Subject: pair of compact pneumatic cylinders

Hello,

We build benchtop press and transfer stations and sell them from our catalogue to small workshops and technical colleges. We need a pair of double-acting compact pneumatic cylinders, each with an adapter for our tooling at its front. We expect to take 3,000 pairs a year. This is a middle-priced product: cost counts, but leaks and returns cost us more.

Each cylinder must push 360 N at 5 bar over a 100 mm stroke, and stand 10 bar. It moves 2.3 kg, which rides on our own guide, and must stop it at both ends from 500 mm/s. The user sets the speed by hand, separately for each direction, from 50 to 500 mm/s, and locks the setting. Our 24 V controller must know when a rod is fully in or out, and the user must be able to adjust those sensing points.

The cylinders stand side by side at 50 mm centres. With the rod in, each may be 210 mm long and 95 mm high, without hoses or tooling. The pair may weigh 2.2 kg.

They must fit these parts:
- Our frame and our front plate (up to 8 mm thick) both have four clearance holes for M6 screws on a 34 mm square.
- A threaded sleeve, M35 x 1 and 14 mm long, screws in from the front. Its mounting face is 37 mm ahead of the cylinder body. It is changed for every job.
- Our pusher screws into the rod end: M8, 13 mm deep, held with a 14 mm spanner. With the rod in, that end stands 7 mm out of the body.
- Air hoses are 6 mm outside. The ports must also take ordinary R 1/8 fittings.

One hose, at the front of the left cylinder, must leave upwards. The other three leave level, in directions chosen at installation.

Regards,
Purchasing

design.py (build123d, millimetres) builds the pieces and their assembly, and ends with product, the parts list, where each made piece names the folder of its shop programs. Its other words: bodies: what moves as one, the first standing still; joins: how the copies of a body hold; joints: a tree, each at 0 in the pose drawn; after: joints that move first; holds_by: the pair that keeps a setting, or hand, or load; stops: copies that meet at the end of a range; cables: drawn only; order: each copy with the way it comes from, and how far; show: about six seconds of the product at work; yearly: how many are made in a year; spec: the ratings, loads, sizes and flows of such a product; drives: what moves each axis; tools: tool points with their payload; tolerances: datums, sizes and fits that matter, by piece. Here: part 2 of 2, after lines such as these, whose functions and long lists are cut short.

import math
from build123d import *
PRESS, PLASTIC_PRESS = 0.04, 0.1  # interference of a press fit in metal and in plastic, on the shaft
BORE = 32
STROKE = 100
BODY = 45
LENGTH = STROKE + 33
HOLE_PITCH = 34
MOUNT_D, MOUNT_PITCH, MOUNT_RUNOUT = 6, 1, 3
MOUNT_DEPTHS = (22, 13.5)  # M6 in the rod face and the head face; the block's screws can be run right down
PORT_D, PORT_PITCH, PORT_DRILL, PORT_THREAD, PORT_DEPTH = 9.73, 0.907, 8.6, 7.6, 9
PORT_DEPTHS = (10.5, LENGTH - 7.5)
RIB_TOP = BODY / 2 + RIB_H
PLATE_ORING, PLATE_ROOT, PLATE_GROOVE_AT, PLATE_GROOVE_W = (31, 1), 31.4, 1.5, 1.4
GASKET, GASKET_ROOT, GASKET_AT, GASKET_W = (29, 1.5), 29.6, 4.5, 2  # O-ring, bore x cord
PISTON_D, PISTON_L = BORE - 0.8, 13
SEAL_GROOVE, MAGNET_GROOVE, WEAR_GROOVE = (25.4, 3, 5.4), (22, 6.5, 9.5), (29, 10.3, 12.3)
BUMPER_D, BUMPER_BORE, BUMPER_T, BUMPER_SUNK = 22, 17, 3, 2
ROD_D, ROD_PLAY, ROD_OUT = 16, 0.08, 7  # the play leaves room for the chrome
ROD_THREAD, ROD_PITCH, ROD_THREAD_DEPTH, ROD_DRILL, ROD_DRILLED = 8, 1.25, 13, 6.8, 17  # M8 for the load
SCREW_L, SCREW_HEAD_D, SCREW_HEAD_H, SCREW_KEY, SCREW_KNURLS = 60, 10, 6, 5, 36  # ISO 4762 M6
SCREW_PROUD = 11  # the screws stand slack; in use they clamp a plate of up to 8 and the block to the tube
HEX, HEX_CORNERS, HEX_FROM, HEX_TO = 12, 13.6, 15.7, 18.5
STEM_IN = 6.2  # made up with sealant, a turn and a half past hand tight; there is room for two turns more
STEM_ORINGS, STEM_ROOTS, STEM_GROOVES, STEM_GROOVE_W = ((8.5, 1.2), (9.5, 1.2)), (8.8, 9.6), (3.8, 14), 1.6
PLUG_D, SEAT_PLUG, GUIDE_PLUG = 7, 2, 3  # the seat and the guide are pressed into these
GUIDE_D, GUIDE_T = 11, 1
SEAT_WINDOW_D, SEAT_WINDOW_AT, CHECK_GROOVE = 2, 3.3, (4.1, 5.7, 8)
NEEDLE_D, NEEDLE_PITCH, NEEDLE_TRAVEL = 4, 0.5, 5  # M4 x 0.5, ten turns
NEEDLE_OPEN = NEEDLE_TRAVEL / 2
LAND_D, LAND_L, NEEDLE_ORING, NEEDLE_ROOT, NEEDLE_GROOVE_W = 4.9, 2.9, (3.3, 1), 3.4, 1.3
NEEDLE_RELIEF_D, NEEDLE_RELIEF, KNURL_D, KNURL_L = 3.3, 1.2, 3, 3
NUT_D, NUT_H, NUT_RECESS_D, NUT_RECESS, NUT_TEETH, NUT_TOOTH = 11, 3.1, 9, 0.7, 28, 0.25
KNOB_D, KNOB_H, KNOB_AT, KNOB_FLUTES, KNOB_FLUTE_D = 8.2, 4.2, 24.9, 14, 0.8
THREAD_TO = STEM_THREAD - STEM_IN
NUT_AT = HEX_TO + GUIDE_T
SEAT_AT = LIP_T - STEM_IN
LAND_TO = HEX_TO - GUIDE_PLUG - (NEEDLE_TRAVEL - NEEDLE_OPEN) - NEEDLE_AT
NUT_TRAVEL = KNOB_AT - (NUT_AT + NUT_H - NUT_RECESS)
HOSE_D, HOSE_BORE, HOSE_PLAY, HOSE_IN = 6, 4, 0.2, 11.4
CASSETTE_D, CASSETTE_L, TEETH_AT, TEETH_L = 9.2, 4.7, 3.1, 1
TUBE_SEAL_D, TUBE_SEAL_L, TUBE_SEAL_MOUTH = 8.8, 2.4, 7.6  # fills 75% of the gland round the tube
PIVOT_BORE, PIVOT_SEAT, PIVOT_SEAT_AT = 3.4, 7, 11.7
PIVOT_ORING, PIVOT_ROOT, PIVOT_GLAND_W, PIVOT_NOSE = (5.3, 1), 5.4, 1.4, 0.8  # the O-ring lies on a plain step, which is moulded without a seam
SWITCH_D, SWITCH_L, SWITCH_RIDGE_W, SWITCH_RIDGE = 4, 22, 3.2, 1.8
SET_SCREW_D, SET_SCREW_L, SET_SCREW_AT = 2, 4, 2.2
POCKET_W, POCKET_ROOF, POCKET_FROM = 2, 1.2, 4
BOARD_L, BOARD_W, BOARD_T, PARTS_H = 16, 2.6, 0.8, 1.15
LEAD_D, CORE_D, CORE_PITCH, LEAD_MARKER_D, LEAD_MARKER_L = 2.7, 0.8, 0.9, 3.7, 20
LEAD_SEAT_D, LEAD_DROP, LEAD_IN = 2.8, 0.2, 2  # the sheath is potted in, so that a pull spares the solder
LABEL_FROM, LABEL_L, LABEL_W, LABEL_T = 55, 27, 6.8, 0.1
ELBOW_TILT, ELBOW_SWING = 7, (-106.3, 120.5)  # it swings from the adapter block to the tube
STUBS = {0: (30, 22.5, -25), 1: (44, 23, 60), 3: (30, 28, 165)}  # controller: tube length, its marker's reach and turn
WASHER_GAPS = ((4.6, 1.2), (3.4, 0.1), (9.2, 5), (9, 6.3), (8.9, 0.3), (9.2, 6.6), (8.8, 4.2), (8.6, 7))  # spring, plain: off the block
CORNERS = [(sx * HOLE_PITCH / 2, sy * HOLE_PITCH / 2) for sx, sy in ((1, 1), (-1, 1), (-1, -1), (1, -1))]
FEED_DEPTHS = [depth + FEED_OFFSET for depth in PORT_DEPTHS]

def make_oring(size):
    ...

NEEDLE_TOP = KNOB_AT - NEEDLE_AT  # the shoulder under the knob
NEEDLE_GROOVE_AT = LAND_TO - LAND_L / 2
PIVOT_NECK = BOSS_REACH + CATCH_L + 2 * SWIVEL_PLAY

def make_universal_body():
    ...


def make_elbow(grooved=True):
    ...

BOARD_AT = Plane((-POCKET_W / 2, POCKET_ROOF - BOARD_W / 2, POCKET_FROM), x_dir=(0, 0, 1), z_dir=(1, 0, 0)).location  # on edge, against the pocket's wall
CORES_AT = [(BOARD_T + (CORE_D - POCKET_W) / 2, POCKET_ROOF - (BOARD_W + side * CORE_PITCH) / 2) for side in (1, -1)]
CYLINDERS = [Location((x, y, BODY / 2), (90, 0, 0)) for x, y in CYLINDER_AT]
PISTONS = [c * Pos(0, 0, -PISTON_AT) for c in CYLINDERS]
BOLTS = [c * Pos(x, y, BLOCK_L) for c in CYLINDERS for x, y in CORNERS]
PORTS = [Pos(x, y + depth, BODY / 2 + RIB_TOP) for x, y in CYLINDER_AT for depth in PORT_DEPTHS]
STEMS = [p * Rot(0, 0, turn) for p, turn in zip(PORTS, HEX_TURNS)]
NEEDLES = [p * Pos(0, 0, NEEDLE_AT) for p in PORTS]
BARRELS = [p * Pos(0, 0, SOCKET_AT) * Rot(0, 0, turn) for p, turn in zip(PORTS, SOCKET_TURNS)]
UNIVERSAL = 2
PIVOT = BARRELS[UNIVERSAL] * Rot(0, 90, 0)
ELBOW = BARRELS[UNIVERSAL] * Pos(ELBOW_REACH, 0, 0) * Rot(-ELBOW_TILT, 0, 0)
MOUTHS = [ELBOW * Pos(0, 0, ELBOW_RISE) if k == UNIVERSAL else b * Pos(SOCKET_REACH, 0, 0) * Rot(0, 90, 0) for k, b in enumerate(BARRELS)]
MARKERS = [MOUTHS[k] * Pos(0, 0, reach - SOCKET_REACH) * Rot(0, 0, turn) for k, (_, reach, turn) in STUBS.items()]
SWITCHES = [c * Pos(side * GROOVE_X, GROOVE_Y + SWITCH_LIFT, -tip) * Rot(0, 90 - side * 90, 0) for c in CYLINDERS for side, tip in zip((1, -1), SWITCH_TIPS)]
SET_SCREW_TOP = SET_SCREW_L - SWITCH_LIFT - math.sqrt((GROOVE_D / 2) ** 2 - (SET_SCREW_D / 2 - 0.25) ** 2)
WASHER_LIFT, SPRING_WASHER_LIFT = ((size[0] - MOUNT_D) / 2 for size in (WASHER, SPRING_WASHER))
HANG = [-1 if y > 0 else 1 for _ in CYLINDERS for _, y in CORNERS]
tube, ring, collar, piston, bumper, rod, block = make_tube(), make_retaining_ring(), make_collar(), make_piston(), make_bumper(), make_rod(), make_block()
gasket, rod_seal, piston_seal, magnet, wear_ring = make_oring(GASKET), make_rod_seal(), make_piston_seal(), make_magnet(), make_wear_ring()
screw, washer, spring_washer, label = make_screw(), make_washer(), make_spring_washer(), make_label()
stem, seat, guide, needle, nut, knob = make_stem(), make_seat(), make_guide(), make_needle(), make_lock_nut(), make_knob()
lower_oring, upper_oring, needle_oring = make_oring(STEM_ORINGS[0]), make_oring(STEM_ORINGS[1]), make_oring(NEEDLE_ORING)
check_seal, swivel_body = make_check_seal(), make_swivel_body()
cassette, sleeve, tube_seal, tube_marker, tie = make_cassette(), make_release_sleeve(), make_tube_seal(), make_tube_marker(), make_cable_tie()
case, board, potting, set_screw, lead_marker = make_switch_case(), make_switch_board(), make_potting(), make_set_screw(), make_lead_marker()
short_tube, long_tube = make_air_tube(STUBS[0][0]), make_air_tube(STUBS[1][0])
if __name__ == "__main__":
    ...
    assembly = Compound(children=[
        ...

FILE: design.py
        *[p * Pos(0, 0, sum(SEAL_GROOVE[1:]) / 2) * piston_seal for p in PISTONS],  # Piston seal
        *[p * magnet for p in PISTONS],  # Magnet
        *[p * Rot(0, 0, 180) * wear_ring for p in PISTONS],  # Wear ring
        *[p * side * bumper for p in PISTONS for side in (Pos(0, 0, PISTON_L - BUMPER_SUNK), Pos(0, 0, BUMPER_SUNK) * Rot(0, 180, 0))],  # Bumper
        *[c * block for c in CYLINDERS],  # Adapter block
        *[b * Pos(0, 0, SCREW_PROUD) * screw for b in BOLTS],  # Block screw
        *[b * Pos(0, SPRING_WASHER_LIFT * up, gaps[0]) * Rot(0, 0, 140) * spring_washer for b, up, gaps in zip(BOLTS, HANG, WASHER_GAPS)],  # Spring washer
        *[b * Pos(0, WASHER_LIFT * up, gaps[1]) * washer for b, up, gaps in zip(BOLTS, HANG, WASHER_GAPS)],  # Washer
        *[c * Pos(0, 0, -LABEL_FROM) * label for c in CYLINDERS],  # Label
        *[s * stem for s in STEMS],  # Stem
        *[p * Pos(0, 0, STEM_GROOVES[0]) * lower_oring for p in PORTS],  # Lower O-ring
        *[p * Pos(0, 0, STEM_GROOVES[1]) * upper_oring for p in PORTS],  # Upper O-ring
        *[p * Pos(0, 0, SEAT_AT) * seat for p in PORTS],  # Needle seat
        *[p * Pos(0, 0, SEAT_AT + CHECK_GROOVE[2]) * check_seal for p in PORTS],  # Check seal
        *[p * Pos(0, 0, HEX_TO) * guide for p in PORTS],  # Needle guide
        *[n * needle for n in NEEDLES],  # Needle
        *[n * Pos(0, 0, NEEDLE_GROOVE_AT) * needle_oring for n in NEEDLES],  # Needle O-ring
        *[p * Pos(0, 0, NUT_AT) * nut for p in PORTS],  # Lock nut
        *[p * Pos(0, 0, KNOB_AT) * knob for p in PORTS],  # Knob
        *[BARRELS[k] * swivel_body for k in STUBS],  # Swivel body
        BARRELS[UNIVERSAL] * make_universal_body(),  # Universal body-1
        PIVOT * Pos(0, 0, PIVOT_SEAT_AT + PIVOT_GLAND_W / 2) * make_oring(PIVOT_ORING),  # Pivot O-ring-1
        ELBOW * make_elbow(),  # Elbow-1
        *[m * cassette for m in MOUTHS],  # Cassette
        *[m * sleeve for m in MOUTHS],  # Release sleeve
        *[m * Pos(0, 0, -CASSETTE_L - TUBE_SEAL_L) * tube_seal for m in MOUTHS],  # Tube seal
        *[MOUTHS[k] * Pos(0, 0, -HOSE_IN) * short_tube for k in (0, 3)],  # Short air tube
        MOUTHS[1] * Pos(0, 0, -HOSE_IN) * long_tube,  # Long air tube-1
        *[m * tube_marker for m in MARKERS],  # Tube marker
        *[m * tie for m in MARKERS],  # Cable tie
        *[s * case for s in SWITCHES],  # Switch case
        *[s * BOARD_AT * board for s in SWITCHES],  # Switch board
        *[s * potting for s in SWITCHES],  # Potting
        *[s * Pos(0, SET_SCREW_TOP, SET_SCREW_AT) * Rot(-90, 0, 0) * set_screw for s in SWITCHES],  # Set screw
        *[s * Pos(0, -LEAD_DROP, SWITCH_L + 2) * lead_marker for s in SWITCHES],  # Lead marker
    ])


def point(place, *xyz):
    return [round(v, 3) for v in (place * Pos(*xyz)).position]


def way(place, *xyz):
    return [round(v, 5) for v in (place * Pos(*xyz)).position - place.position]


def thread(male, d, pitch, start, end):
    return {"male": male, "d": d, "pitch": pitch, "from": list(start), "to": list(end)}


def made(folder, material, finish, **more):
    return {"folder": folder, "material": material, "finish": finish, **more}


def bought(name, material, finish, grams, **more):
    return {"bought": name, "material": material, "finish": finish, "grams": grams, **more}


def oring(size):
    return {"bought": f"ORING {size[0]}x{size[1]}", "material": "rubber NBR", "finish": "black rubber"}


def put(copies, direction=None, travel=None, **more):
    step = {"put": copies if isinstance(copies, list) else [copies], **more}
    return {**step, "from": direction, "travel": travel} if direction else step


FRONT, BACK, UP, DOWN = [0, -1, 0], [0, 1, 0], [0, 0, 1], [0, 0, -1]
UNITS, CONTROLLERS = (1, 2), (1, 2, 3, 4)
BARREL_OF = {1: "Swivel body-1", 2: "Swivel body-2", 3: "Universal body-1", 4: "Swivel body-3"}
SOCKET_OF = {**BARREL_OF, 3: "Elbow-1"}
STUB_OF = {1: ("Short air tube-1", 1), 2: ("Long air tube-1", 2), 4: ("Short air tube-2", 3)}
TURN = 360 / NEEDLE_PITCH  # degrees for each mm of the needle
CREAM = "#e6dfcd plastic"
PUSH_IN = "push-in cassette for 6 mm tube, 10 bar"


def socket_copies(k):
    stub = [STUB_OF[k][0], f"Tube marker-{STUB_OF[k][1]}", f"Cable tie-{STUB_OF[k][1]}"] if k in STUB_OF else []
    return [SOCKET_OF[k], f"Cassette-{k}", f"Release sleeve-{k}", f"Tube seal-{k}", *stub]


def cylinder_steps(n):
    return [
        {"group": f"head {n}", "steps": [put(f"Head plate-{n}"), put(f"Head gasket-{n}", BACK, 8)]},
        put(f"Tube-{n}", UP if n > 1 else None, 2 * BODY), put(f"@head {n}", BACK, 10),
        {"group": f"collar {n}", "steps": [put(f"Collar-{n}"), put(f"Rod seal-{n}", FRONT, 12), put(f"Tube gasket-{n}", BACK, 12)]},
        {"group": f"rod {n}", "steps": [
            put(f"Piston-{n}"), put(f"Rod-{n}", FRONT, 20), put(f"Magnet-{n}", BACK, 15), put(f"Piston seal-{n}", BACK, 10), put(f"Wear ring-{n}", FRONT, LENGTH),
            put(f"Bumper-{2 * n - 1}", FRONT, LENGTH), put(f"Bumper-{2 * n}", BACK, 10)]},
        put(f"@rod {n}", FRONT, LENGTH + 5), put(f"@collar {n}", FRONT, 25), put(f"Retaining ring-{n}", FRONT, 15), put(f"Label-{n}", UP, 15)]


def controller_steps(k):
    out, side = way(MOUTHS[k - 1], 0, 0, 1), way(PIVOT, 0, 0, 1)
    body = [put(BARREL_OF[k])]
    if k == UNIVERSAL + 1:
        body += [put("Pivot O-ring-1", side, 6), put("Elbow-1", side, 15)]
    return [
        {"group": f"needle {k}", "steps": [put(f"Needle-{k}"), put(f"Needle O-ring-{k}", DOWN, 15), put(f"Needle guide-{k}", UP, 15)]},
        {"group": f"body {k}", "steps": [*body, put(f"Tube seal-{k}", out, 12), put([f"Cassette-{k}", f"Release sleeve-{k}"], out, 10)]},
        {"group": f"controller {k}", "steps": [
            put(f"Needle seat-{k}"), put(f"Check seal-{k}", UP, 6), put(f"Stem-{k}", UP, 12), put(f"@needle {k}", UP, 22),
            put(f"Upper O-ring-{k}", DOWN, 25), put(f"Lower O-ring-{k}", DOWN, 15), put(f"@body {k}", DOWN, 25),
            put(f"Lock nut-{k}", UP, 12), put(f"Knob-{k}", UP, 6)]},
        put(f"@controller {k}", UP, 15)]


def switch_steps(k):
    return [
        {"group": f"switch {k}", "steps": [put(f"Switch case-{k}"), put(f"Switch board-{k}", DOWN, 6), put(f"Potting-{k}", in_place="poured"), put(f"Set screw-{k}", UP, 6)]},
        put(f"Lead marker-{k}", in_place="threaded"), put(f"@switch {k}", BACK if k % 2 else FRONT, 40)]


def block_steps(n):
    bolts = range(4 * n - 3, 4 * n + 1)
    return [put(f"Adapter block-{n}", FRONT, 20),
            *[{"group": f"screw {b}", "steps": [put(f"Block screw-{b}"), put(f"Spring washer-{b}", BACK, SCREW_L), put(f"Washer-{b}", BACK, SCREW_L)]} for b in bolts],
            *[put(f"@screw {b}", FRONT, SCREW_L) for b in bolts]]


def stub_steps(k):
    hose, n = STUB_OF[k]
    return [put(hose, way(MOUTHS[k - 1], 0, 0, 1), 15), put(f"Tube marker-{n}", in_place="threaded"), put(f"Cable tie-{n}", in_place="tied")]


LEAD_CURLS = (
    [([10.3, 80, 42.8], FRONT), ([15, 65, 48], [0.8, -0.55, 0.15]), ([37, 61.5, 47], [1, 0.25, -0.15]), ([50, 73.5, 45.5], [0.4, 0.9, 0.1]), ([51.7, 83, 48], [0, 0.9, 0.4])],
    [([-10.3, 63, 42.8], BACK), ([-9.8, 74.5, 53], [0.1, 0.15, 1]), ([-7, 74.5, 66], [0.25, -0.1, 0.95]), ([-3.3, 69.5, 76.8], [0.35, -0.6, 0.7])],
    [([-35, 59, 42.8], FRONT), ([-35.5, 43, 52], [-0.1, -0.7, 0.7]), ([-39, 26, 69.5], [-0.2, -0.7, 0.65]), ([-47, 9.5, 74.5], [-0.45, -0.85, -0.25])],
    [([-55.5, 60, 42.8], BACK), ([-55.5, 79, 47], [0, 1, 0.2]), ([-55.5, 92.3, 58.5], [0, 0.2, 1])])


def switch_cables(k):
    s, along = SWITCHES[k], way(SWITCHES[k], 0, 0, 1)
    cores = [{"d": CORE_D, "finish": colour, "through": [["frame", point(s, x, y, z), along] for z in (POCKET_FROM + BOARD_L - 1.5, SWITCH_L - LEAD_IN + 0.5)]}
             for (x, y), colour in zip(CORES_AT, ("brown plastic", "blue plastic"))]
    sheath = [["frame", point(s, 0, -LEAD_DROP, SWITCH_L - LEAD_IN), along], *[["frame", at, heading] for at, heading in LEAD_CURLS[k]]]
    return [*cores, {"d": LEAD_D, "finish": "#d9d5c3 plastic", "through": sheath}]


product = {
    "name": "Pair of compact air cylinders, 32 x 100, with adapter blocks",
    "yearly": 3000,
    "pieces": {
        "Tube": made("tube", "aluminium 6063-T6", "anodised aluminium", set=True, threads=[
            *[thread(False, MOUNT_D, MOUNT_PITCH, (x, y, z), (x, y, end)) for z, end in ((0, -MOUNT_DEPTHS[0]), (-LENGTH, MOUNT_DEPTHS[1] - LENGTH)) for x, y in CORNERS],
            *[thread(False, PORT_D, PORT_PITCH, (0, RIB_TOP, -depth), (0, RIB_TOP - PORT_THREAD, -depth)) for depth in PORT_DEPTHS]]),
        "Head plate": made("head_plate", "aluminium 6061-T6", "anodised aluminium"),
        "Head gasket": oring(PLATE_ORING),
        "Collar": made("collar", "aluminium 6061-T6", "anodised aluminium"),
        "Retaining ring": bought("bore circlip DIN 472 34 x 1.5, groove 35.7 x 1.6", "spring steel", "blackened steel", 3.1, flexible=True),
        "Tube gasket": oring(GASKET),
        "Rod seal": bought("pneumatic rod seal 16 x 22 x 3, NBR U-cup, 10 bar", "rubber NBR", "black rubber", 0.6),
        "Piston": made("piston", "aluminium 6061-T6", "aluminium"),
        "Rod": made("rod", "steel C45", "chrome", set=True),
        "Piston seal": bought("pneumatic piston seal 32 x 25.4 x 2, NBR, double acting, 10 bar", "rubber NBR", "black rubber", 0.6),
        "Magnet": bought("rubber-bonded ferrite ring magnet 31 x 22 x 3, split, magnetised along", "rubber", "#3a302b rubber", 4),  # ferrite powder in nitrile
        "Wear ring": bought("piston guide ring 32 x 29 x 2, split, acetal", "acetal (POM)", "white plastic", 0.4, flexible=True),
        "Bumper": made("bumper", "TPU", "#d8b65a plastic"),
        "Adapter block": made("adapter_block", "steel C45", "nickel"),
        "Block screw": {"bought": f"ISO4762 M6x{SCREW_L}", "finish": "zinc steel"},
        "Spring washer": bought("spring lock washer DIN 127 B M6, 6.1 x 11.1 x 1.6", "spring steel", "zinc steel", 0.8),
        "Washer": bought("plain washer M6, small, 6.4 x 11.5 x 1", "steel", "zinc steel", 0.5),
        "Label": bought("self-adhesive polyester label 27 x 12", "PET", "#dcd8dc plastic", 0.05, flexible=True),
        "Stem": made("stem", "brass C260", "nickel", set=True, threads=[thread(True, PORT_D, PORT_PITCH, (0, 0, -STEM_IN), (0, 0, THREAD_TO))]),
        "Lower O-ring": oring(STEM_ORINGS[0]),
        "Upper O-ring": oring(STEM_ORINGS[1]),
        "Needle seat": made("needle_seat", "brass C360", "brass"),
        "Check seal": bought("miniature lip check seal 4.1 x 6.5 x 2, HNBR, 10 bar", "rubber NBR", "black rubber", 0.03),
        "Needle guide": made("needle_guide", "brass C360", "nickel", threads=[thread(False, NEEDLE_D, NEEDLE_PITCH, (0, 0, GUIDE_T), (0, 0, -GUIDE_PLUG))]),
        "Needle": made("needle", "brass C360", "nickel", threads=[thread(True, NEEDLE_D, NEEDLE_PITCH, (0, 0, NEEDLE_TOP), (0, 0, LAND_TO + NEEDLE_RELIEF))]),
        "Needle O-ring": oring(NEEDLE_ORING),
        "Lock nut": made("lock_nut", "zinc", "nickel", threads=[thread(False, NEEDLE_D, NEEDLE_PITCH, (0, 0, NUT_H - NUT_RECESS), (0, 0, 0))]),
        "Knob": made("knob", "acetal (POM)", "#ebe6da plastic"),
        "Swivel body": made("swivel_body", "acetal (POM)", CREAM),
        "Universal body": made("universal_body", "acetal (POM)", CREAM),
        "Pivot O-ring": oring(PIVOT_ORING),
        "Elbow": made("elbow", "acetal (POM)", CREAM),
        "Cassette": bought(PUSH_IN, "stainless steel 304", "stainless steel", 0.8),
        "Release sleeve": bought(PUSH_IN, "acetal (POM)", "#ebe6da plastic", 0.25),
        "Tube seal": made("tube_seal", "rubber NBR", "black rubber"),
        "Short air tube": bought("polyurethane air tube 6 x 4, 30 long", "TPU", "black plastic", 0.6, tube=HOSE_D),
        "Long air tube": bought("polyurethane air tube 6 x 4, 44 long", "TPU", "black plastic", 0.9, tube=HOSE_D),
        "Tube marker": bought("PVC marker sleeve 4.1 x 3, 20 long", "PVC", "#e8e4bf plastic", 0.15, flexible=True),
        "Cable tie": bought("cable tie 2.5 x 100, nylon, 80 N", "pa66", "black plastic", 0.2, flexible=True),
        "Switch case": made("switch_case", "PA6", "#f0eee8 plastic"),
        "Switch board": made("switch_board", "FR4", "green"),
        "Potting": bought("clear epoxy potting resin", "resin", "clear", 0.05),
        "Set screw": {"bought": f"ISO4026 M{SET_SCREW_D}x{SET_SCREW_L}", "finish": "zinc steel"},
        "Lead marker": bought("PVC marker sleeve 3.7 x 2.7, 20 long", "PVC", "#eeedd6 plastic", 0.13, flexible=True),
    },
    # The guide's press fit alone takes the thrust of a needle that is shut hard, so both of its faces are held close, before plating
    "tolerances": {
        "Stem": {"features": [{"at": [PLUG_D / 2, 0, HEX_TO - GUIDE_PLUG / 2], "size": "H7"}]},
        "Needle guide": {"features": [{"at": [(PLUG_D + PRESS) / 2, 0, -GUIDE_PLUG / 2], "size": "h7"}]},
    },
    "bodies": {
        "frame": ["Tube-1", "Tube-2"],  # nothing joins the two; each is bolted to its machine, and a slackened switch slides in its groove
        # Piston and rod carry the rings along and are free to turn; the slide is given to the rings and the turn to the rod
        **{f"piston rings {n}": [f"Piston seal-{n}", f"Wear ring-{n}"] for n in UNITS},
        **{f"rod {n}": [f"Rod-{n}", f"Piston-{n}", f"Magnet-{n}", f"Bumper-{2 * n - 1}", f"Bumper-{2 * n}"] for n in UNITS},
        **{f"needle {k}": [f"Needle-{k}", f"Needle O-ring-{k}", f"Knob-{k}"] for k in CONTROLLERS},
        **{f"lock nut {k}": [f"Lock nut-{k}"] for k in CONTROLLERS},
        **{f"swivel {k}": socket_copies(k) for k in STUB_OF},
        "swivel 3": ["Universal body-1", "Pivot O-ring-1"],
        "elbow": socket_copies(3),
    },
    "joins": [
        *[[f"Tube-{n}", f"Head plate-{n}", "stake"] for n in UNITS],
        *[[f"Rod-{n}", f"Piston-{n}", "stake"] for n in UNITS],
        *[[f"Bumper-{k}", f"Piston-{(k + 1) // 2}", "snap"] for k in range(1, 5)],
        *[[f"Retaining ring-{n}", f"Tube-{n}", "snap"] for n in UNITS],
        *[[f"Label-{n}", f"Tube-{n}", "glue"] for n in UNITS],  # self-adhesive
        *[[f"{name}-{k}", f"Stem-{k}", "press"] for k in CONTROLLERS for name in ("Needle seat", "Needle guide")],
        *[[f"Stem-{k}", f"Needle seat-{k}", "stake"] for k in CONTROLLERS],
        *[[f"Knob-{k}", f"Needle-{k}", "press"] for k in CONTROLLERS],  # on a knurl that is drawn plain
        *[[f"Cassette-{k}", SOCKET_OF[k], "press"] for k in CONTROLLERS],
        *[[BARREL_OF[k], f"Stem-{k}", "snap"] for k in CONTROLLERS],
        ["Elbow-1", "Universal body-1", "snap"],
        *[[hose, f"Cassette-{k}", "clamp"] for k, (hose, _) in STUB_OF.items()],  # the grip ring's teeth
        *[[f"Tube marker-{n}", hose, "clamp"] for hose, n in STUB_OF.values()],  # the cable tie inside it draws it onto the tube
        *[[f"Cable tie-{n}", f"Tube marker-{n}", "tie"] for _, n in STUB_OF.values()],
        *[[f"Potting-{k}", f"{name}-{k}", "glue"] for k in range(1, 5) for name in ("Switch case", "Switch board")],
    ],
    "joints": [
        *[{"name": f"stroke {n}", "type": "slide", "on": "frame", "moves": f"piston rings {n}", "at": point(PISTONS[n - 1], 0, 0, 0), "axis": FRONT, "range": [0, STROKE]} for n in UNITS],
        *[{"name": f"spin {n}", "type": "hinge", "on": f"piston rings {n}", "moves": f"rod {n}", "at": point(PISTONS[n - 1], 0, 0, 0), "axis": FRONT} for n in UNITS],
        *[{"name": f"needle {k}", "type": "screw", "on": "frame", "moves": f"needle {k}", "at": point(PORTS[k - 1], 0, 0, HEX_TO), "axis": UP, "pitch": NEEDLE_PITCH,
           "range": [-NEEDLE_OPEN * TURN, (NEEDLE_TRAVEL - NEEDLE_OPEN) * TURN], "after": {f"lock nut {k}": round(NUT_TRAVEL * TURN)},
           "holds_by": [f"Lock nut-{k}", f"Needle guide-{k}"]} for k in CONTROLLERS],
        # The nut's range is that on a half open needle; on an open one it runs five turns further down
        *[{"name": f"lock nut {k}", "type": "screw", "on": f"needle {k}", "moves": f"lock nut {k}", "at": point(PORTS[k - 1], 0, 0, NUT_AT), "axis": UP, "pitch": NEEDLE_PITCH,
           "range": [0, round(NUT_TRAVEL * TURN)]} for k in CONTROLLERS],
        *[{"name": f"swivel {k}", "type": "hinge", "on": "frame", "moves": f"swivel {k}", "at": point(BARRELS[k - 1], 0, 0, 0), "axis": UP,
           "holds_by": [f"Upper O-ring-{k}", BARREL_OF[k]]} for k in CONTROLLERS],
        {"name": "elbow", "type": "hinge", "on": "swivel 3", "moves": "elbow", "at": point(PIVOT, 0, 0, PIVOT_NECK), "axis": way(PIVOT, 0, 0, 1),
         "range": list(ELBOW_SWING), "holds_by": ["Pivot O-ring-1", "Elbow-1"]},
    ],
    "stops": [
        # The elbow has no stop of its own: its range is what the block and the tube leave it as the body stands
        *[{"joint": "elbow", "at": at, "between": ["Release sleeve-3", other]} for at, other in zip(ELBOW_SWING, ("Adapter block-2", "Tube-2"))],
        *[{"joint": f"stroke {n}", "at": 0, "between": [f"Bumper-{2 * n}", f"Head plate-{n}"]} for n in UNITS],
        *[{"joint": f"stroke {n}", "at": STROKE, "between": [f"Bumper-{2 * n - 1}", f"Collar-{n}"]} for n in UNITS],
        *[{"joint": f"needle {k}", "at": -NEEDLE_OPEN * TURN, "between": [f"Needle-{k}", f"Needle seat-{k}"]} for k in CONTROLLERS],
        *[{"joint": f"needle {k}", "at": (NEEDLE_TRAVEL - NEEDLE_OPEN) * TURN, "between": [f"Needle-{k}", f"Needle guide-{k}"]} for k in CONTROLLERS],
    ],
    "drives": [{"joint": f"stroke {n}", "by": [f"Tube-{n}", f"Piston seal-{n}"], "rated": 402, "peak": 804, "speed": 500, "brake": False} for n in UNITS],
    "tools": [{"on": f"Rod-{n}", "at": point(CYLINDERS[n - 1], 0, 0, ROD_OUT), "payload_kg": 2.3} for n in UNITS],  # what a bumper stops from 500 mm/s; it rides on the machine's guide
    # Air: 0.05 to 1 MPa from the machine's five-port valve, by 6 mm tube to each of the four controllers; the machine's stop circuit dumps it.
    # Electrics: 24 V DC from the machine's controller. Each switch lies in series with one of its inputs (7 mA, 40 mA at most),
    # by its own two-core lead, brown to plus and blue to the input. There is no motor, brake, fan or stop button on the cylinders.
    "cables": [cable for k in range(4) for cable in switch_cables(k)],
    "order": [
        *cylinder_steps(1), *switch_steps(1), *switch_steps(2), *controller_steps(1), *controller_steps(2), *block_steps(1),
        *cylinder_steps(2), *switch_steps(3), *switch_steps(4), *controller_steps(3), *controller_steps(4), *block_steps(2),
        *[step for k in STUB_OF for step in stub_steps(k)],
    ],
    "show": [
        {"move": {"stroke 1": STROKE}, "seconds": 1},
        {"move": {"stroke 2": STROKE}, "seconds": 1},
        {"move": {"stroke 1": 0}, "seconds": 1},
        {"move": {"stroke 1": STROKE, "stroke 2": 0}, "seconds": 1},
        {"move": {"stroke 2": STROKE}, "seconds": 1},
        {"move": {"stroke 1": 0, "stroke 2": 0}, "seconds": 1},
    ],
    "spec": {
        "grams": 1950,  # an estimate from the sizes, 0.9 to 1.05 kg for each dressed cylinder
        "mates": [["Tube-1", f"holes {HOLE_PITCH}"], ["Rod-1", f"M{ROD_THREAD}"]],
        "work": [{"drive": f"stroke {n}", "by": "fluid", "out": f"stroke {n}", "travel": STROKE, "newtons": 360, "rated": 402} for n in UNITS],
        "loads": [*[{"in": f"Tube-{n}", "bar": 10} for n in UNITS], *[{"on": f"Rod-{n}", "newtons": 804, "way": BACK, "at": point(CYLINDERS[n - 1], 0, 0, ROD_OUT)} for n in UNITS]],
        # The exhaust, which the needle meters; air going in also passes the check seal
        "flows": [{"of": "air", "bar": 10, "in": point(CYLINDERS[(k - 1) // 2], 0, BORE / 2 + 1, -FEED_DEPTHS[(k - 1) % 2]), "out": point(MOUTHS[k - 1], 0, 0, 1 - HOSE_IN), "bore": 2,
                   "open": {f"needle {k}": (NEEDLE_TRAVEL - NEEDLE_OPEN) * TURN}, "shut": {f"needle {k}": -NEEDLE_OPEN * TURN}} for k in CONTROLLERS],
    },
}
